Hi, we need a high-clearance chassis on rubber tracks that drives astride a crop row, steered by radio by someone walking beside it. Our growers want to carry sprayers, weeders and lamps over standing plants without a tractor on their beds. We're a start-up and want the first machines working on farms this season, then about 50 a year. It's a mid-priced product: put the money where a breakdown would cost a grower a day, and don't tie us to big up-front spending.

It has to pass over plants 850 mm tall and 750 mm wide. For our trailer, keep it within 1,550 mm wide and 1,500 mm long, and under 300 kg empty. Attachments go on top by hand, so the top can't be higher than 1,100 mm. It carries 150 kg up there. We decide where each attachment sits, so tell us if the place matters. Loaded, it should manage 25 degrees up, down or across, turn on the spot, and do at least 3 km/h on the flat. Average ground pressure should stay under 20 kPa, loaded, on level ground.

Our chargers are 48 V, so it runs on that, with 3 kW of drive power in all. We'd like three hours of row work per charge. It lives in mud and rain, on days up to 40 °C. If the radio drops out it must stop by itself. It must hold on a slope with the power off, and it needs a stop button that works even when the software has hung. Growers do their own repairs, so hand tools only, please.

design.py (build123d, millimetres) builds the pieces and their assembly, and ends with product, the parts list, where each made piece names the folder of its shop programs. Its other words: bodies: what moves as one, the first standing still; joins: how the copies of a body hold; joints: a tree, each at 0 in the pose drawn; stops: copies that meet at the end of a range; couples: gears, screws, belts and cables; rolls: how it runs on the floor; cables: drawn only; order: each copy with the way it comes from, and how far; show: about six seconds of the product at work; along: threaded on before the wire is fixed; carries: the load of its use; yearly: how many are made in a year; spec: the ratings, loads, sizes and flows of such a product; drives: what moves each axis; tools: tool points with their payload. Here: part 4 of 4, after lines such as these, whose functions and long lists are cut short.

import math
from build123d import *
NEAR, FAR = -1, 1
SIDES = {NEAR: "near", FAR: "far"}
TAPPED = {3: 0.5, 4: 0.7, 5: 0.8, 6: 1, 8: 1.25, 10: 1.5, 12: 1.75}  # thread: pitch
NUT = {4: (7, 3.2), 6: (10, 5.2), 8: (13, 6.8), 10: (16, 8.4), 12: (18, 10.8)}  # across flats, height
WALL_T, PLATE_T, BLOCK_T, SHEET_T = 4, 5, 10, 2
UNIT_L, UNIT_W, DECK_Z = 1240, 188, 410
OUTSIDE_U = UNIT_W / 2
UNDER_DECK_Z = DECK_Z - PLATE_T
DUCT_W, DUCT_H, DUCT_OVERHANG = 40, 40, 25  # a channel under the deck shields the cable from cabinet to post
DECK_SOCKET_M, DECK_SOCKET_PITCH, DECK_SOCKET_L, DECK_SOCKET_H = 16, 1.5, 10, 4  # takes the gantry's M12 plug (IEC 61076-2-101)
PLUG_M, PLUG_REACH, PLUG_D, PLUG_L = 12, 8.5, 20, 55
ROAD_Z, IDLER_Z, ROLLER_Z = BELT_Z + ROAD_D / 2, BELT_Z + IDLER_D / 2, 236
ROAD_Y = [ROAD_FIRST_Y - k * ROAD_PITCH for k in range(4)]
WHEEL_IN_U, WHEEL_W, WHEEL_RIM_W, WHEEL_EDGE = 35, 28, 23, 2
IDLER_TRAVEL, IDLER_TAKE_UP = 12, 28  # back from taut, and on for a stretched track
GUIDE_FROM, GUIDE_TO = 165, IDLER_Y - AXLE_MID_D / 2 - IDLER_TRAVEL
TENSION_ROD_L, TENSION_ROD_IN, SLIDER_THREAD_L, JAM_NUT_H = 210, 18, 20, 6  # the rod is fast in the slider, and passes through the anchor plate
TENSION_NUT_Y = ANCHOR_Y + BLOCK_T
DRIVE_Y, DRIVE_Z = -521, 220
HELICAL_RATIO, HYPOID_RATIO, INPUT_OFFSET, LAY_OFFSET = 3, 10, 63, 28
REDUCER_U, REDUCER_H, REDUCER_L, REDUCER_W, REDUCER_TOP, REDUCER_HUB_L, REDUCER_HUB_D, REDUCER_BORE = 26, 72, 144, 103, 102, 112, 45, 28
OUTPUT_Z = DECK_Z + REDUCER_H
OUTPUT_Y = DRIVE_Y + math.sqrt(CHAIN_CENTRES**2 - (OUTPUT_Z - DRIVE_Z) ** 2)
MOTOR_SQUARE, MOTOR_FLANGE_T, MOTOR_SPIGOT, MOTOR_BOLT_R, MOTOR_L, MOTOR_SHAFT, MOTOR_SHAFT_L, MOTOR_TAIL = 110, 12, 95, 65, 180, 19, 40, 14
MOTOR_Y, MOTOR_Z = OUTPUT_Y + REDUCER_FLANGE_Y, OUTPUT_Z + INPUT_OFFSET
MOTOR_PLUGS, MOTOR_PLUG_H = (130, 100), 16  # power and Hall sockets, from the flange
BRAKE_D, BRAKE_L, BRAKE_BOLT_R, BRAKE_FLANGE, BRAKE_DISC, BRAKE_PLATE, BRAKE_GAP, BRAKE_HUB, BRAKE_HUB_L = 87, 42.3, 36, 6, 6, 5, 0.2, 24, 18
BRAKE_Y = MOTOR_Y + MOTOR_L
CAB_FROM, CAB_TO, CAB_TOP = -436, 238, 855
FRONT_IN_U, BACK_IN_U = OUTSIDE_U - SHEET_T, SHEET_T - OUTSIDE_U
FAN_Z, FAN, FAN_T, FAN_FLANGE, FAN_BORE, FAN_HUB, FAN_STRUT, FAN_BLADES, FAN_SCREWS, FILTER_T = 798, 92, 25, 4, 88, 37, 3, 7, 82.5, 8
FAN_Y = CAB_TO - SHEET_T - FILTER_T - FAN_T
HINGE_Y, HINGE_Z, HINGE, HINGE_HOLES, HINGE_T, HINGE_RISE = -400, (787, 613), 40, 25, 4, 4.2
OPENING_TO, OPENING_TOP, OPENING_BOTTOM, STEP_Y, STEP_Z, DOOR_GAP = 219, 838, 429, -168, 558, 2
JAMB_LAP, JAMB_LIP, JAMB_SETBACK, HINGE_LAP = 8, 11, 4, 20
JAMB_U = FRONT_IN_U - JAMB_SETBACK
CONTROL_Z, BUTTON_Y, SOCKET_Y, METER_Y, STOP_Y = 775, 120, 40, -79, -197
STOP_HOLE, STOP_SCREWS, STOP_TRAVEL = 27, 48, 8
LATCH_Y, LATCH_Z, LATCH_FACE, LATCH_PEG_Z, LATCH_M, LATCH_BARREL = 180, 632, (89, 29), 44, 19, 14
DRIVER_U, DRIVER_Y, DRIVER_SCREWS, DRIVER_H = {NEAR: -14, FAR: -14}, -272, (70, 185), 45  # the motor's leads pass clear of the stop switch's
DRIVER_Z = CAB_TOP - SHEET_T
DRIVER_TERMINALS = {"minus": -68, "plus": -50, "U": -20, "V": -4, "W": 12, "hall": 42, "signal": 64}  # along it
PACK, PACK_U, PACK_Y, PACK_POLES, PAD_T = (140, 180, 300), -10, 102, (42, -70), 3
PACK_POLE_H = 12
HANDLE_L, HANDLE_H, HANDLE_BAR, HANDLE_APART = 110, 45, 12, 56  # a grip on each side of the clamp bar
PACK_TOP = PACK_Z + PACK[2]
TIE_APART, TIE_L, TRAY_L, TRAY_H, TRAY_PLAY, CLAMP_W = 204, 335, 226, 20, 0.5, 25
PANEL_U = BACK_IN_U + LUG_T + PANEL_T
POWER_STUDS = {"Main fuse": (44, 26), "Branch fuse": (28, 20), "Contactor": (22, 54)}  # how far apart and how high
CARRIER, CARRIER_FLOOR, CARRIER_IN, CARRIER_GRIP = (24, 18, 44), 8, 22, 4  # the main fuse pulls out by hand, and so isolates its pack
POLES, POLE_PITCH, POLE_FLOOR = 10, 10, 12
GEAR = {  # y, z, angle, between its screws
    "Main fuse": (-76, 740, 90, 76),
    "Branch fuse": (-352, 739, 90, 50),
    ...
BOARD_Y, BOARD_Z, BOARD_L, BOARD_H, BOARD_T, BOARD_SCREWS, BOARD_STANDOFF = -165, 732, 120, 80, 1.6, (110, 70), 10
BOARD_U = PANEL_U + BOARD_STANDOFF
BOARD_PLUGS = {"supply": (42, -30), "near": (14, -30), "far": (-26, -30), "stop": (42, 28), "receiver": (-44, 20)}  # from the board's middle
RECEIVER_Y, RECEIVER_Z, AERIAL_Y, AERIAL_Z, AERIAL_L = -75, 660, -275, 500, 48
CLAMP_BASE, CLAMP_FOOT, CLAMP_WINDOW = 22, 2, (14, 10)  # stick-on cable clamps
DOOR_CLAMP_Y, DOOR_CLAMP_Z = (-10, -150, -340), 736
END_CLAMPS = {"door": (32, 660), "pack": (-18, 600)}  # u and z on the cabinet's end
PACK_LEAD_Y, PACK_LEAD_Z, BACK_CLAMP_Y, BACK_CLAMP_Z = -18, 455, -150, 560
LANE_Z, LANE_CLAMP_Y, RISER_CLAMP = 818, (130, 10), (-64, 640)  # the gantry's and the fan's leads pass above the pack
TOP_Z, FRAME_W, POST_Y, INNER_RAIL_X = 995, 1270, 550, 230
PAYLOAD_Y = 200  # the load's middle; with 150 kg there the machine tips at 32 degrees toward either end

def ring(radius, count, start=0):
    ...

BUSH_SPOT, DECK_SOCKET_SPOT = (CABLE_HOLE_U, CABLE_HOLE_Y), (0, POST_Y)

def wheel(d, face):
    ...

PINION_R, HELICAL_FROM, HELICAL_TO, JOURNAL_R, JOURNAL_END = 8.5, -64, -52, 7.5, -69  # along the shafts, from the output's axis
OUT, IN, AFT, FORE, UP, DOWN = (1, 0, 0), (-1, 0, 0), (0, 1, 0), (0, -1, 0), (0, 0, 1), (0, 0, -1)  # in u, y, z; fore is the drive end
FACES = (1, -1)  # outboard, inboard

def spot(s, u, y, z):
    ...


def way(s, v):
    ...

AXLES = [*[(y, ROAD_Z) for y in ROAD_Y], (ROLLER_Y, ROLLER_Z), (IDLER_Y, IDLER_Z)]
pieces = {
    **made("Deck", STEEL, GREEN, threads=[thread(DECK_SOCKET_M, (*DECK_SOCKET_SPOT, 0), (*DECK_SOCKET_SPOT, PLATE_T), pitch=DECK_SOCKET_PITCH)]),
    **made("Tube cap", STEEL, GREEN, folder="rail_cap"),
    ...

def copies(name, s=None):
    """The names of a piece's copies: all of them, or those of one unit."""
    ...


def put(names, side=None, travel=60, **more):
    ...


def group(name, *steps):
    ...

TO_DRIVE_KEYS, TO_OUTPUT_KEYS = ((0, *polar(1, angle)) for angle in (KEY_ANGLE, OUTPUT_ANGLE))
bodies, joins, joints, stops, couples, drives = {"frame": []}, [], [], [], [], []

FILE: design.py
WHEEL_NAMES = [f"{face} {wheel}" for wheel in (*[f"road wheel {k + 1}" for k in range(len(ROAD_Y))], "carrier roller", "idler") for face in ("outer", "inner")]


def join(how, first, *others):
    joins.extend([first, other, how] for other in others)


class TrackUnit:
    """Joins, bodies, joints and order of assembly of one side."""

    def __init__(self, s):
        self.s, self.side, self.out, self.inboard = s, SIDES[s], way(s, OUT), way(s, IN)
        self.hood, self.door = ("Near hood-1", "Control door-1") if s == NEAR else ("Far hood-1", "Far door-1")
        self.wheels = self.all("Road wheel, Carrier roller, Idler")
        clamps = self.all("Cable clamp")
        self.clamps = (clamps[:3], clamps[3:7], clamps[7:])  # on the door, the back and the ends

    def all(self, names):
        return [copy for name in names.split(", ") for copy in copies(name, self.s)]

    def each(self, names, k=0):
        return [copies(name, self.s)[k] for name in names.split(", ")]

    def one(self, name, k=0):
        return copies(name, self.s)[k]

    def named(self, name):
        return name if name == "frame" else f"{self.side} {name}"

    def bearings(self, ring, k):
        """The inner or outer rings of the two bearings in wheel k."""
        return self.all(f"Wheel bearing {ring} ring")[k::len(self.wheels)]

    def add_joins(self):
        lugs = self.all("Cabinet lug")
        # Seams are MIG-welded in jigs, before the coat; clinch nuts are pressed in after it
        join("weld", self.one("Deck"), *self.all("Outer wall, Inner wall, Tension tab, Weld nut, Cable duct"))
        join("weld", self.one("Beam"), *self.all("Axle")[:4], *self.all("Riser, Idler guide, Roller post, Anchor plate"), *self.all("Tube cap")[:2])
        join("weld", *self.all("Idler guide, Short riser"))
        join("weld", self.one("Tube cap", 2), self.one("Roller post"), self.one("Axle", 4))
        join("weld", *self.all("Anchor strut, Anchor plate, Roller post"))
        join("weld", self.one("Idler slider"), self.one("Axle", 5))
        for k, riser in enumerate(self.all("Short riser, Riser")):
            join("weld", self.one("Cross tube", k), riser, *self.all("Cross plate")[k::3])
        join("weld", *self.all("Guard rim, Guard face, Guard bracket"))
        join("weld", self.one("Cabinet back"), self.hood, *lugs[:2], *lugs[4:])
        join("weld", self.one("Cabinet front"), self.hood, self.one("Door frame"), *lugs[2:4])
        join("weld", *self.all("Door frame, Door jamb"))
        # Gasket, pad and cable clamps are self-adhesive
        for wall, clamps in zip((self.door, self.one("Cabinet back"), self.hood), self.clamps):
            join("glue", wall, *clamps)
        join("glue", *self.all("Door jamb, Door gasket"))
        join("glue", *self.all("Battery tray, Battery pad"))
        join("press", self.door, *self.all("Clinch nut"))
        join("press", *self.all("Outer wall, Wall nut"))
        join("press", *self.all("Gear plate, Gear nut"))
        join("press", *self.all("Drive shaft, Shaft bearing inner ring"))
        join("press", *self.all("Track sprocket, Sprocket sleeve"))
        join("clamp", *self.all("Chain bush, Drive shaft"))
        join("clamp", *self.all("Output bush, Output shaft"))
        join("snap", self.one("Meter case"), self.door)
        for k, wheel in enumerate(self.wheels):
            join("press", wheel, *self.bearings("outer", k))
        for pair in ("Deck, Cable bush", "Drive shaft, Hub circlip", "Output shaft, Output circlip"):
            join("snap", *self.all(pair))
        for k in range(2):
            join("snap", *self.each("Bearing housing, Housing circlip", k))

    def joint(self, name, on, moves, parts, where, axis, kind="hinge", **more):
        bodies[self.named(moves)] = parts
        joints.append({"name": self.named(name), "type": kind, "on": self.named(on), "moves": self.named(moves), "at": spot(self.s, *where),
                       "axis": axis, **more})

    def couple(self, follows, drive, between, **more):
        couples.append({"follows": self.named(follows), "drive": self.named(drive), "between": between, **more})

    def stop(self, joint, value, between):
        stops.append({"joint": self.named(joint), "at": value, "between": between})

    def add_drive(self):
        shaft = self.all("Drive shaft, Hub key, Sprocket hub, Track sprocket, Sprocket sleeve, Sprocket washer, Sprocket screw, Hub circlip")
        shaft += self.all("Shaft bearing inner ring, Shaft spacer, Chain sprocket, Chain bush")
        output = self.all("Crown wheel, Output shaft, Reducer key, Output circlip, Output sprocket, Output bush")
        rotor = self.all("Motor rotor, Motor key, Input shaft, Brake key, Brake disc")
        self.joint("track", "frame", "drive shaft", [*shaft, self.one("Chain key")], (0, DRIVE_Y, DRIVE_Z), OUT)
        self.joint("reducer output", "frame", "reducer output", [*output, self.one("Chain key", 1)], (REDUCER_U, OUTPUT_Y, OUTPUT_Z), OUT)
        self.joint("lay shaft", "frame", "lay shaft", self.all("Lay shaft"), (REDUCER_U, OUTPUT_Y + JOURNAL_END, OUTPUT_Z + LAY_OFFSET), AFT)
        self.joint("motor", "frame", "motor rotor", rotor, (REDUCER_U, MOTOR_Y, MOTOR_Z), AFT)
        self.joint("fan", "frame", "fan rotor", self.all("Fan rotor"), (0, FAN_Y, FAN_Z), AFT)
        self.joint("isolator", "frame", "fuse carrier", self.all("Fuse carrier"), (PANEL_U + CARRIER_FLOOR, *GEAR["Main fuse"][:2]), self.out, "slide",
                   range=[0, CARRIER_IN + 3], comes_out=True)
        # The reducer is clamped to the deck; its slide for tensioning the chain is a setting, and no joint here
        self.couple("reducer output", "track", self.all("Output sprocket, Chain sprocket"), belt=self.one("Chain"))
        self.couple("lay shaft", "reducer output", self.all("Lay shaft, Crown wheel"), ratio=HYPOID_RATIO, unit=True)
        self.couple("motor", "lay shaft", self.all("Input shaft, Lay shaft"), ratio=-HELICAL_RATIO, unit=True)
        # 30 x 0.92 in the reducer and 19/15 x 0.98 in the chain: 140 N m take 4.1 N m of the motor and 113 of the reducer. The driver is
        # set to 50 A, which gives 230 N m, and 185 at the reducer. 79 rpm give 3.4 km/h; 30 degrees with the payload ask 132 N m.
        drives.append({"joint": self.named("track"), "by": self.all("Motor stator, Motor rotor"), "rated": 140, "peak": 230, "speed": 470, "brake": True})

    def add_running_gear(self):
        idlers = range(len(self.wheels))[-2:]
        slider = [*self.all("Idler slider, Slider nut, Tension rod"), self.one("Axle", 5)]
        for k in idlers:
            slider += self.bearings("inner", k) + self.each("Wheel spacer, Axle washer, Axle nut", k)
        # The range ends at the new track; the nut goes on by IDLER_TAKE_UP as the track stretches
        self.joint("idler slide", "frame", "idler slider", slider, (0, GUIDE_TO, IDLER_Z), AFT, "slide", range=[-IDLER_TRAVEL, 0])
        # The track presses the tension nut against the anchor plate, and the lock nut jams it on the rod. Both lie in the walls' notch
        turns, nuts = 360 * IDLER_TRAVEL / TAPPED[12], self.all("Tension lock nut, Tension nut")
        self.joint("tension lock", "idler slider", "tension lock nut", nuts[:1], (0, TENSION_NUT_Y + NUT[12][1], IDLER_Z), AFT, "screw",
                   pitch=TAPPED[12], range=[0, turns + 360])
        self.joint("tension screw", "frame", "tension nut", nuts[1:], (0, TENSION_NUT_Y, IDLER_Z), AFT, range=[0, turns],
                   after={self.named("tension lock"): turns + 360}, holds_by=nuts)
        self.couple("idler slide", "tension screw", self.all("Tension rod, Tension nut"), ratio=-TAPPED[12] / 360)
        self.stop("tension lock", 0, nuts)
        self.stop("idler slide", 0, self.each("Idler, Track"))
        self.stop("idler slide", -IDLER_TRAVEL, [self.one("Axle", 5), self.one("Idler guide")])
        for k, (name, wheel) in enumerate(zip(WHEEL_NAMES, self.wheels)):
            middle = (FACES[k % 2] * (WHEEL_IN_U + WHEEL_W / 2), *AXLES[k // 2])
            self.joint(name, "idler slider" if k in idlers else "frame", name, [wheel, *self.bearings("outer", k)], middle, OUT)
            self.couple(name, "track", [wheel, self.one("Track sprocket")], belt=self.one("Track"))

    def add_door(self):
        parts = [self.door, *self.all("Latch body, Latch nut, Charging socket, Socket nut, Hinge door leaf, Clinch nut, Door screw"), *self.clamps[0]]
        parts += self.all("Meter case, Meter display, Stop switch, Stop screw")
        self.joint("door", "frame", "door", parts, (OUTSIDE_U + HINGE_RISE, HINGE_Y, sum(HINGE_Z) / 2), (0, 0, -self.s),
                   range=[0, 180], after={self.named("latch"): 90}, holds_by="hand")
        self.joint("latch", "door", "latch", self.all("Latch lock, Latch tongue, Latch screw"), (OUTSIDE_U, LATCH_Y, LATCH_Z), IN, range=[0, 90])
        self.joint("stop button", "door", "stop knob", self.all("Stop knob"), (OUTSIDE_U, STOP_Y, CONTROL_Z), self.inboard, "slide",
                   range=[0, STOP_TRAVEL])
        self.stop("door", 0, [self.door, self.one("Door gasket")])
        self.stop("door", 180, self.each("Hinge door leaf, Hinge fixed leaf"))

    def put(self, names, side=None, travel=60, **more):
        return put(self.all(names), side, travel, **more)

    def built(self, name, steps, side=None, travel=60, **more):
        """Builds a group aside, then puts it in."""
        return [group(self.named(name), *steps), put(f"@{self.named(name)}", side, travel, **more)]

    def from_both_faces(self, names, travel=40):
        steps = []
        for name in names.split(", "):
            both = self.all(name)
            steps += [put(both[: len(both) // 2], self.out, travel), put(both[len(both) // 2:], self.inboard, travel)]
        return steps

    def wheel_steps(self, face):
        """The outer (0) or inner (1) wheel of each pair."""
        away, toward = (self.out, self.inboard)[::FACES[face]]
        steps = []
        for k in range(face, len(self.wheels), 2):
            back, front = zip(self.bearings("inner", k), self.bearings("outer", k))
            wheel = [put(self.wheels[k]), put(back, toward, 30), put(self.one("Wheel spacer", k), away, 30), put(front, away, 30)]
            steps += self.built(WHEEL_NAMES[k], wheel, away)
        return steps + [put(self.all(name)[face::2], away, 40) for name in ("Axle washer", "Axle nut")]

    def running_gear_steps(self):
        out, caps = self.out, self.all("Tube cap")
        slider = [self.put("Idler slider"), put(self.one("Axle", 5), out, 120), self.put("Tension rod", FORE),
                  *[self.put(nut, FORE, TENSION_ROD_L) for nut in ("Slider nut", "Tension lock nut", "Tension nut")]]
        carriage = [
            self.put("Beam"), put(self.all("Axle")[:4], out, 120), put(caps[0], FORE), put(caps[1], AFT),
            self.put("Riser, Idler guide, Roller post, Anchor plate", UP), put(caps[2], UP), put(self.one("Axle", 4), UP),
            self.put("Anchor strut, Short riser", UP), self.put("Cross tube", UP), *self.from_both_faces("Cross plate"),
            *self.built("slider", slider, AFT, 360), *self.wheel_steps(1)]
        sprocket = [self.put("Track sprocket"), self.put("Sprocket sleeve", out, 30)]
        shaft = [
            self.put("Drive shaft"), self.put("Hub key", TO_DRIVE_KEYS, 20), self.put("Sprocket hub", out, 190), self.put("Hub circlip", out, 140),
            *self.built("sprocket", sprocket, out, 190), self.put("Sprocket washer", out), self.put("Sprocket screw", out)]
        # A sleeve through the housing's pilot presses each bearing on by its inner ring
        for k, (name, away, toward) in enumerate((("outer bearing", out, self.inboard), ("inner bearing", self.inboard, out))):
            rings = self.each("Shaft bearing inner ring, Shaft bearing outer ring", k)
            shaft += self.built(name, [put(self.one("Bearing housing", k)), put(rings, toward), put(self.one("Housing circlip", k), toward)], away, 100)
        # The limp track is laid round the sprocket alone. The undercarriage, still without its outer wheels, then slides in between the
        # horns, so that no horn has to climb a rim; a track is changed the same way.
        return [*shaft, self.put("Track", in_place="wound"), *self.built("undercarriage", carriage, self.inboard, 200), *self.wheel_steps(0)]

    def gear_motor_steps(self):
        motor = [
            self.put("Motor housing, Motor stator, Motor rotor"), self.put("Motor key, Brake key", UP, 20),
            self.put("Brake body, Brake plate, Brake disc", AFT), self.put("Brake screw", AFT)]
        output = [self.put("Output shaft"), self.put("Reducer key", TO_OUTPUT_KEYS, 20)]
        return [self.put("Reducer case, Crown wheel, Lay shaft, Input shaft"), *self.built("output shaft", output, self.out, 130),
                self.put("Output circlip", self.inboard, 20), *self.built("motor", motor, AFT), self.put("Motor screw", AFT, 30)]

    def cabinet_steps(self):
        out, lugs = self.out, self.all("Cabinet lug")
        front = [self.put("Cabinet front"), put([self.one("Door frame"), *lugs[2:4]], self.inboard), self.put("Door jamb", self.inboard)]
        fan = [self.put("Fan frame, Fan rotor"), self.put("Fan filter", AFT), self.put("Fan grille", FORE)]
        gear = [self.put("Gear plate"), self.put("Gear nut", self.inboard)]
        if self.s == NEAR:
            gear += [self.put("Standoff", self.inboard)]
        gear += [self.put("Main fuse, Fuse carrier, Branch fuse, Contactor, Terminal block", out), self.put("Gear screw", out)]
        if self.s == NEAR:
            gear += [self.put(names, out) for names in ("Converter, Receiver", "Converter screw", "Control board", "Board screw")]
        return [
            self.put("Cabinet back"), put(lugs[:2] + lugs[4:], out), put(self.hood, out, 200), *self.built("cabinet front", front, out),
            put(self.clamps[1], path=[[20 * self.s, 0, 0], [0, 0, -450]]), put(self.clamps[2][:2], path=[[0, 15, 0], [0, 0, -300]]),
            put(self.clamps[2][2], path=[[0, -50, 0], [0, 0, -300]]), *self.built("fan", fan, path=[[0, -2 * SHEET_T, 0], [0, 0, -450]]), self.put("Fan screw", AFT),
            self.put("Fan nut", path=[[0, -20, 0], [0, 0, -450]]), self.put("Door gasket", out),
            self.put("Driver", DOWN, 450), self.put("Roof washer", UP), self.put("Roof screw", UP),
            *self.built("gear plate", gear, out, 200), self.put("Plate washer", out, 200), self.put("Plate screw", out, 200),
            *([self.put("Aerial", self.inboard)] if self.s == NEAR else [])]

    def door_steps(self):
        out, inboard = self.out, self.inboard
        steps = [
            put(self.door), self.put("Clinch nut", inboard), put(self.clamps[0], inboard),
            *[put(self.each("Hinge door leaf, Hinge fixed leaf", k), out) for k in range(2)], self.put("Door screw", out),
            self.put("Latch body, Latch lock", out), self.put("Latch nut", inboard), self.put("Latch tongue", inboard), self.put("Latch screw", inboard),
            self.put("Charging socket", out), self.put("Socket nut", inboard), self.put("Meter case, Meter display", out),
            self.put("Stop switch", inboard), self.put("Stop screw", out), self.put("Stop knob", out)]
        if self.s == NEAR:
            steps += [self.put("Power button body, Power button", out), self.put("Power button nut", inboard)]
        return steps

    def steps(self):
        s, out, nuts = self.s, self.out, self.all("Reducer nut")
        over_handle = [[0, 0, 18], [0, -25, 0], [0, 0, HANDLE_H - 14], [200 * s, 0, 0]]  # off the tie rods, clear of the fan, and out of the door
        hook = {"at": spot(s, JAMB_U - SHEET_T, OPENING_TO - JAMB_LIP, 0), "axis": UP, "angle": 4 * s}  # the latch's tongue hooks behind the jamb
        guard = [self.put("Guard face"), self.put("Guard rim", self.inboard), self.put("Guard bracket", self.inboard)]
        return [
            # the housing, welded and coated
            self.put("Deck"), self.put("Weld nut", DOWN), self.put("Outer wall", out), self.put("Inner wall", self.inboard), self.put("Tension tab", UP),
            self.put("Cable duct", DOWN), self.put("Wall nut", self.inboard), self.put("Cable bush, Deck socket", UP),
            # what is bolted through the deck, while its underside is open
            self.put("Push nut", AFT), self.put("Push screw", FORE, 100),
            *self.built("gear motor", self.gear_motor_steps(), UP, 100), put(nuts[::2], self.inboard), put(nuts[1::2], out),
            self.put("Reducer washer", DOWN), self.put("Reducer bolt", DOWN),
            self.put("Battery tray", UP), self.put("Battery pad", UP), self.put("Tie rod", UP), self.put("Tie nut", DOWN), self.put("Tray nut", UP, TIE_L),
            *self.built("cabinet", self.cabinet_steps(), UP, 350), self.put("Cabinet washer", DOWN), self.put("Cabinet screw", DOWN),
            # the running gear slides in from the drive end
            *self.built("running gear", self.running_gear_steps(), FORE, 1250), *self.from_both_faces("Wall washer, Wall screw, Housing washer, Housing screw"),
            # the chain and its guard
            self.put("Shaft spacer", out, 80), self.put("Guard spacer", out), self.put("Guard back", out), self.put("Guard back screw", out),
            put(self.one("Chain key"), TO_DRIVE_KEYS, 20), put(self.one("Chain key", 1), TO_OUTPUT_KEYS, 20),
            self.put("Chain sprocket, Chain bush", out), self.put("Output sprocket, Output bush", out),
            self.put("Chain", in_place="wound"),  # closed by its joining link
            *self.built("guard", guard, out, 80), self.put("Guard washer", out, 80), self.put("Guard screw", out, 80),
            # the battery, then the door
            self.put("Battery", path=[[0, 0, 32], [200 * s, 0, 0]]), self.put("Battery clamp", path=over_handle), self.put("Battery nut", path=over_handle),
            *self.built("door", self.door_steps(), turn=hook, path=[[0, -16, 0], [100 * s, 0, 0]]), self.put("Hinge screw", out)]


def add_gantry_joins():
    ends = ("End rail-1", "Cable rail-1")
    for k, (post, foot) in enumerate(zip(copies("Post"), copies("Post foot"))):
        low, high = copies("Foot gusset")[4 * k:4 * k + 4], copies("Top gusset")[2 * k:2 * k + 2]
        join("weld", post, foot, *low, *high)
        join("weld", foot, *low)
        join("weld", ends[k % 2], post, copies("Rail cap")[k], copies("Side rail")[k // 2], *high)
        join("weld", copies("Inner rail")[k // 2], copies("Rail plate")[k])
    for k, rail in enumerate(ends):
        join("weld", rail, *copies("Crush sleeve")[k::2])
    join("snap", ends[1], *copies("Rail bush"), *copies("Hole plug"))
    for rail, mark in zip(copies("Side rail"), copies("Load mark")):
        join("glue", rail, mark)


def gantry_steps():
    ends, sleeves, washers = ("End rail-1", "Cable rail-1"), copies("Crush sleeve"), copies("Rail washer")
    steps = [put(ends[0]), put(copies("Side rail"), AFT), put(ends[1], AFT), put(sleeves[::2], FORE), put(sleeves[1::2], AFT)]
    steps += [put(copies("Rail cap", s), way(s, OUT)) for s in SIDES]
    steps += [put(copies(name), DOWN) for name in ("Post", "Top gusset", "Foot gusset", "Post foot")]
    for s, side in SIDES.items():
        plates = [put(plate, away) for plate, away in zip(copies("Rail plate", s), (FORE, AFT))]
        steps += [group(f"{side} inner rail", put(copies("Inner rail", s)), *plates), put(f"@{side} inner rail", UP)]
        steps += [put(copies("Load mark", s), way(s, OUT))]
    for k, (outward, inward) in enumerate(((FORE, AFT), (AFT, FORE))):
        steps += [put(washers[k:8:2], outward), put(copies("Rail bolt")[k::2], outward, 80)]
        steps += [put(washers[8 + k::2], inward), put(copies("Rail nut")[k::2], inward)]
    # The grommets are pushed up the posts on a rod. The harness is drawn along the rail by the draw holes, pulled down each post by a wire,
    # and then gets its plugs
    return [*steps, put(copies("Rail bush"), DOWN, TOP_Z - DECK_Z), put(copies("Hole plug"), AFT, 20)]


near, far = TrackUnit(NEAR), TrackUnit(FAR)
for unit in (near, far):
    unit.add_joins()
    unit.add_drive()
    unit.add_running_gear()
    unit.add_door()
add_gantry_joins()

# The controls, which only the near unit has
bodies["near door"] += near.all("Power button body, Power button nut")
near.joint("power button", "door", "power button", near.all("Power button"), (OUTSIDE_U, BUTTON_Y, CONTROL_Z), way(NEAR, IN), "slide", range=[0, 2.5])
join("press", near.one("Gear plate"), *copies("Standoff"))
# Receiver and aerial stick on by their foam tape
join("glue", "Receiver-1", near.one("Gear plate"))
join("glue", "Aerial-1", near.one("Cabinet back"))

order = [
    *near.built("unit", near.steps()),
    *far.built("unit", far.steps(), OUT, 400),
    group("gantry", *gantry_steps()),
    put(copies("Gantry plug"), UP, 20), put("@gantry", UP, 100),  # the harness is slack enough to be plugged in under the hanging gantry
    put(copies("Foot washer"), UP), put(copies("Foot screw"), UP),
]

# Supply rails
#   48 V, 31 A (50 A peak) on each side: that side's pack -> 60 A main fuse beside it -> contactor -> driver, in 10 mm2 red and black.
#     The main fuse is also the isolator: with its carrier pulled, everything behind it is dead, the branch too.
#   48 V branch, 5 A at most: ahead of the contactor -> 7.5 A branch fuse -> terminal block -> charging socket and meter of that side's door.
#   48 V switched, 1.3 A: near branch -> power button -> converter.
#   24 V, 2.3 A of 5 A: converter -> control board and its 3 A fuse.
#   24 V safe, 2.2 A: this rail behind both stop buttons' NC contacts, in series; it feeds both contactor coils, both fans and both drivers' ready relays.
#   24 V ready, 0.8 A on each side: behind that driver's ready relay; it feeds that side's brake.
#   5 V, 0.1 A of 0.5 A: regulator on the control board -> controller, tilt sensor and receiver.
# Loads and inputs
#   motor, 31 A: its driver, by three 6 mm2 leads.  Hall sensors and thermistor: its driver, by a seven-core cable; it derates a hot motor.
#   brake, 0.8 A, and contactor coil, 0.2 A: a MOSFET each on the control board, by two leads from their side's terminal block. The brake has
#     a 26 V suppressor and closes fast; the coil has a plain diode, so that the drive holds until the brake does.
#   fan, 0.12 A: a two-core lead from its side's terminal block.
#   driver's speed and direction inputs, speed pulses and ready relay: a six-core cable to the terminal block. The relay opens on a flat pack,
#     a blown fuse or a fault, so that side's brake closes without software; the controller reads ready and pulses, and stops the other side.
#   terminal blocks: a cable each from the control board, of eight cores to the near one and twelve to the far. Three of the twelve take 24 V
#     from the near stop button to the far one, and two bring it back as 24 V safe. It runs in the ducts under the decks, and through the idler
#     end's posts and rail, with a plug inside each of those feet.
#   stop buttons: either opens 24 V safe, so that both contactors drop and both brakes close; the controller reads it too, and switches the brakes'
#     MOSFETs off at once, which lets their suppressors work.
#   tilt sensor: on the control board. The controller allows 0.94 m/s to 10 degrees, 0.4 at 20, 0.2 at 25 and 0.1 at 27, where it stops. So even a stop button
#     can't pitch the laden machine past its balance.
#   power button, charging sockets, meters, stop buttons and both sides of the converter: a two-core cable each, of 0.5 mm2.
#   receiver: the control board, by a four-core lead; its aerial sticks on the outside. When the radio is lost the controller ramps both
#     drives down in half a second, and then switches the MOSFETs off.
# Poles of a terminal block: 0 branch plus, 1 switched plus, 2 minus, 3 safe, 4 coil, 5 brake, 6 ready, 7 speed, 8 direction, 9 pulses.
# On the far block, pole 1 takes the 24 V from the near stop button instead.
# A cable of several cores fans out to its poles; it is drawn to one of them
RED, DARK, BLUE, YELLOW, GREY = "#d8342c rubber", "black rubber", "#2850b4 rubber", "#d9b422 rubber", "#77797c rubber"
CLAMPED = CLAMP_FOOT + CLAMP_WINDOW[1] / 2  # the middle of a clamp, off its wall
cables = []


def through(body, corners, d):
    """Points along straight runs, with each corner rounded to 3.5 diameters."""
    corners = [Vector(p) for p in corners]
    runs = [(b - a).normalized() for a, b in zip(corners, corners[1:])]
    points = [(corners[0], runs[0])]
    for corner, a, b in zip(corners[1:], runs, runs[1:]):
        reach = 3.5 * d * math.tan(math.radians(a.get_angle(b)) / 2)
        points += [(corner - a * reach, a), (corner + b * reach, b)]
    return [[body, [round(v, 1) for v in p], [round(v, 3) for v in run]] for p, run in [*points, (corners[-1], runs[-1])]]


def cable(s, d, finish, corners, on_door=()):
    """Corners are in u, y and z. A cable from the door hangs in a loop between its last corner there and its first in the cabinet."""
    door = through(f"{SIDES[s]} door", [spot(s, *p) for p in on_door], d) if on_door else []
    cables.append({"d": d, "finish": finish, "through": door + through("frame", [spot(s, *p) for p in corners], d)})


def pole(k, row, u=PANEL_U + POLE_FLOOR):
    """A screw of the terminal block, in its upper (1) or lower (-1) row, or the place at u in front of it."""
    y, z = GEAR["Terminal block"][:2]
    return (u, y + (k - (POLES - 1) / 2) * POLE_PITCH, z + 5 * row)


def to_pole(k, row, u):
    return [pole(k, row, u), pole(k, row)]


def to_plug(name, u):
    x, y = BOARD_PLUGS[name]
    return [(u, BOARD_Y - x, BOARD_Z + y), (BOARD_U + BOARD_T, BOARD_Y - x, BOARD_Z + y)]


def to_driver(s, name, z):
    return [(DRIVER_U[s], DRIVER_Y + DRIVER_TERMINALS[name], height) for height in (z, DRIVER_Z - DRIVER_H)]


def to_stud(name, k, u):
    """The lower (-1) or upper (1) stud of a fuse holder or the contactor."""
    (y, z), (apart, height) = GEAR[name][:2], POWER_STUDS[name]
    return [(depth, y, z + k * apart / 2) for depth in (u, PANEL_U + height)]

def from_door(s, lane, start, end):
    """Through the door's clamps to its hinge, down in a slack bight, and up through the clamp on the cabinet's end. Four lanes make a square."""
    a, b = [(-2.4, -2.4), (-2.4, 2.4), (2.4, -2.4), (2.4, 2.4)][lane]
    u, z, y, rising = FRONT_IN_U - CLAMPED - a, DOOR_CLAMP_Z + b, CAB_FROM + SHEET_T + CLAMPED - b, END_CLAMPS["door"][0] + a
    on_door = [*start, (*start[-1][:2], z), (u, start[-1][1], z), (u, HINGE_Y + 40, z), (u - 12, HINGE_Y + 22, z)]
    bight = [(76 - a, y, 670), (76 - a, y, 604 + a), (rising, y, 604 + a), (rising, y, 706 + b + 2 * a)]
    cable(s, 4.5, DARK, [*bight, *end], on_door)


def wire_unit(s):
    top, plug_y, pole_y = MOTOR_Z + MOTOR_SQUARE / 2 + MOTOR_PLUG_H, [MOTOR_Y + y for y in MOTOR_PLUGS], PACK_Y + PACK_POLES[1]
    plus, minus = [(PACK_U + k * PACK_POLES[0], pole_y) for k in (-1, 1)]
    back_u, end_y, rising, side = BACK_IN_U + CLAMPED, CAB_FROM + SHEET_T + CLAMPED, END_CLAMPS["pack"][0], 3.4
    cable(s, 6, RED, [(*plus, PACK_TOP + PACK_POLE_H), (*plus, 762), *to_stud("Main fuse", 1, -24)])
    # the pack's leads are clamped to the cabinet's back, sag behind the gear motor and rise at the drive end
    cable(s, 6, RED, [*to_stud("Main fuse", -1, -28)[::-1], (-36, PACK_LEAD_Y + side, 690), (back_u, PACK_LEAD_Y + side, 620),
                      (back_u, PACK_LEAD_Y + side, PACK_LEAD_Z - side), (back_u, -265, PACK_LEAD_Z - side), (-82, -335, 413), (-66, -429, 429),
                      (rising + side, end_y, 450), (rising + side, end_y, 690), *to_stud("Contactor", -1, -2)])
    cable(s, 6, DARK, [(*minus, PACK_TOP + PACK_POLE_H), (*minus, 790), (back_u, PACK_LEAD_Y - side, 790), (back_u, PACK_LEAD_Y - side, PACK_LEAD_Z + side),
                       (back_u, -275, PACK_LEAD_Z + side), (-74, -345, 426), (-64, -424, 443),
                       (rising - side, end_y, 468), (rising - side, end_y, 770), *to_driver(s, "minus", 770)])
    cable(s, 6, RED, [*to_stud("Contactor", 1, 30)[::-1], *to_driver(s, "plus", 775)])
    for name, finish, a, b, high in (("U", YELLOW, -6, -4, 680), ("V", BLUE, 6, -4, 700), ("W", DARK, 0, 6, 725)):
        cable(s, 5, finish, [*to_driver(s, name, 775)[::-1], *[(REDUCER_U + a, plug_y[0] + b, z) for z in (high, top)]])
    cable(s, 5, GREY, [*to_driver(s, "hall", 785)[::-1], (-16, -200, 778), (-10, plug_y[1], 705), *[(REDUCER_U, plug_y[1], z) for z in (655, top)]])
    cable(s, 4, GREY, [*to_driver(s, "signal", 788)[::-1], (-30, -125, 780), *to_pole(8, 1, -30)])
    for k, finish in enumerate((RED, BLUE)):
        brake = [(REDUCER_U, BRAKE_Y + 26 + 6 * k, z) for z in (MOTOR_Z + BRAKE_D / 2, 614)]
        cable(s, 2, finish, [*brake, (-20 - 6 * k, -104 + 6 * k, 614), *to_pole(6 - k, -1, -45 - 5 * k)])
        y, z = GEAR["Contactor"][:2]
        coil = [(PANEL_U + 26 + 6 * k, along, z) for along in (y + 20, y + 56 + 6 * k)]
        cable(s, 2, finish, [*coil, (coil[0][0], -232 + 6 * k, 676), *to_pole(3 + k, 1, coil[0][0])])
    cable(s, 2.5, RED, [*to_stud("Contactor", -1, -20)[::-1], *to_stud("Branch fuse", -1, -20)])
    cable(s, 2.5, RED, [*to_stud("Branch fuse", 1, -44)[::-1], (-44, -372, 735), (-44, -372, 665), *to_pole(0, 1, -44)])
    cable(s, 2.5, DARK, [*to_driver(s, "minus", 790)[::-1], (44, -345, 770), (44, -250, 690), *to_pole(2, 1, -12)])
    from_door(s, 1, [(66, SOCKET_Y, CONTROL_Z), (44, SOCKET_Y, CONTROL_Z)], [(20, -250, 628), *to_pole(0, -1, -30)])
    from_door(s, 2, [(74, METER_Y, CONTROL_Z), (48, METER_Y, CONTROL_Z)], [(34, -230, 628), *to_pole(2, -1, -14)])
    cable(s, 3, DARK, [(-FAN / 2, FAN_Y + 2, FAN_Z), (-70, FAN_Y + 2, FAN_Z), (back_u, 165, LANE_Z - 4), (back_u, -40, LANE_Z - 4),
                       (-52, -112, 790), (-52, -112, 672), (-36, -150, 664), *to_pole(3, -1, -38)])


for s in SIDES:
    wire_unit(s)
from_door(NEAR, 0, [(57, BUTTON_Y, CONTROL_Z), (38, BUTTON_Y, CONTROL_Z)], [(26, -240, 620), *to_pole(1, -1, -22)])
from_door(NEAR, 3, [(36, STOP_Y + 18, CONTROL_Z), (18, STOP_Y + 18, CONTROL_Z)], [(12, -260, 712), *to_plug("stop", -34)])
from_door(FAR, 3, [(36, STOP_Y + 18, CONTROL_Z), (18, STOP_Y + 18, CONTROL_Z)], [(12, -260, 712), *to_pole(1, 1, -34)])
CONVERTER_Y, CONVERTER_Z = GEAR["Converter"][:2]
for finish, k, end in ((DARK, -1, to_pole(1, 1, -34)), (RED, 1, to_plug("supply", -36))):
    lead = [(-72, CONVERTER_Y + along, CONVERTER_Z + 20 * k) for along in (31, 52)]
    cable(NEAR, 4.5, finish, [*lead, (-34, CONVERTER_Y + 52, CONVERTER_Z + 20 * k), *end])
cable(NEAR, 4, GREY, [(PANEL_U + 15, RECEIVER_Y, RECEIVER_Z), (-44, RECEIVER_Y - 6, RECEIVER_Z), *to_plug("receiver", -44)])
cable(NEAR, 1.5, DARK, [(-74, RECEIVER_Y, RECEIVER_Z - 13), (-74, RECEIVER_Y, 580), (-88, AERIAL_Y - 25, 490), (-90, AERIAL_Y - 25, 431),
                        (-97, AERIAL_Y - 10, 431), (-97, AERIAL_Y, 455), (-97, AERIAL_Y, AERIAL_Z - AERIAL_L / 2)])
cable(NEAR, 6, GREY, [*to_plug("near", -22)[::-1], *to_pole(4, -1, -22)])


# The crossing cable: from board and far terminal block, over each pack and down behind it, through the ducts to the decks' sockets
CROSSING_D, DUCT_LANE_Z = 6.5, UNDER_DECK_Z - DUCT_H + 9
for s, end in ((NEAR, to_plug("far", -2)), (FAR, to_pole(7, 1, -2))):
    back_u, aft_y, lane_z = BACK_IN_U + CLAMPED, CAB_TO - SHEET_T - CLAMPED, LANE_Z + 2
    cable(s, CROSSING_D, DARK, [
        *end[::-1], (-2, -108, 790), (back_u, -30, lane_z), (back_u, 170, lane_z), (RISER_CLAMP[0], aft_y, lane_z), (RISER_CLAMP[0], aft_y, 590),
        (*BUSH_SPOT, 470), (*BUSH_SPOT, DUCT_LANE_Z), (*DECK_SOCKET_SPOT, DUCT_LANE_Z), (*DECK_SOCKET_SPOT, DECK_Z - DECK_SOCKET_L)])
posts = [[spot(s, *DECK_SOCKET_SPOT, z) for z in (DECK_Z + DECK_SOCKET_H + PLUG_L - PLUG_REACH, TOP_Z - 7)] for s in SIDES]
cables.append({"d": CROSSING_D, "finish": DARK, "through": through("frame", posts[0] + posts[1][::-1], CROSSING_D)})

product = {
    "name": "High-clearance rubber tracked chassis",
    "yearly": 50,
    "pieces": pieces,
    "bodies": bodies,
    "joins": joins,
    "joints": joints,
    "stops": stops,
    "couples": couples,
    "drives": drives,
    "tools": [{"on": "Inner rail-1", "at": [-INNER_RAIL_X, PAYLOAD_Y, TOP_Z], "payload_kg": 150}],
    "carries": [{"on": copies("Inner rail") + copies("Side rail"), "newtons": 1470}],
    "rolls": {"along": list(FORE), "wheels": [[f"{side} track", copies("Track sprocket", s)[0]] for s, side in SIDES.items()], "driven_by": "near track"},
    "cables": cables,
    "order": order,
    "show": [
        {"move": {"near track": 540, "far track": 540}, "seconds": 2.2},
        {"move": {"near track": 0, "far track": 0}, "seconds": 2.2},
        {"move": {"near stop button": STOP_TRAVEL}, "seconds": 0.3},
        {"move": {"near latch": 90}, "seconds": 0.4},
        {"move": {"near door": 100}, "seconds": 1},
    ],
    "spec": {"size": [1388, 1280, 995], "grams": 220000, "volts": 48, "watts": 3000,
             "loads": [{"joint": f"{side} track", "newton_metres": 230} for side in SIDES.values()]},
}
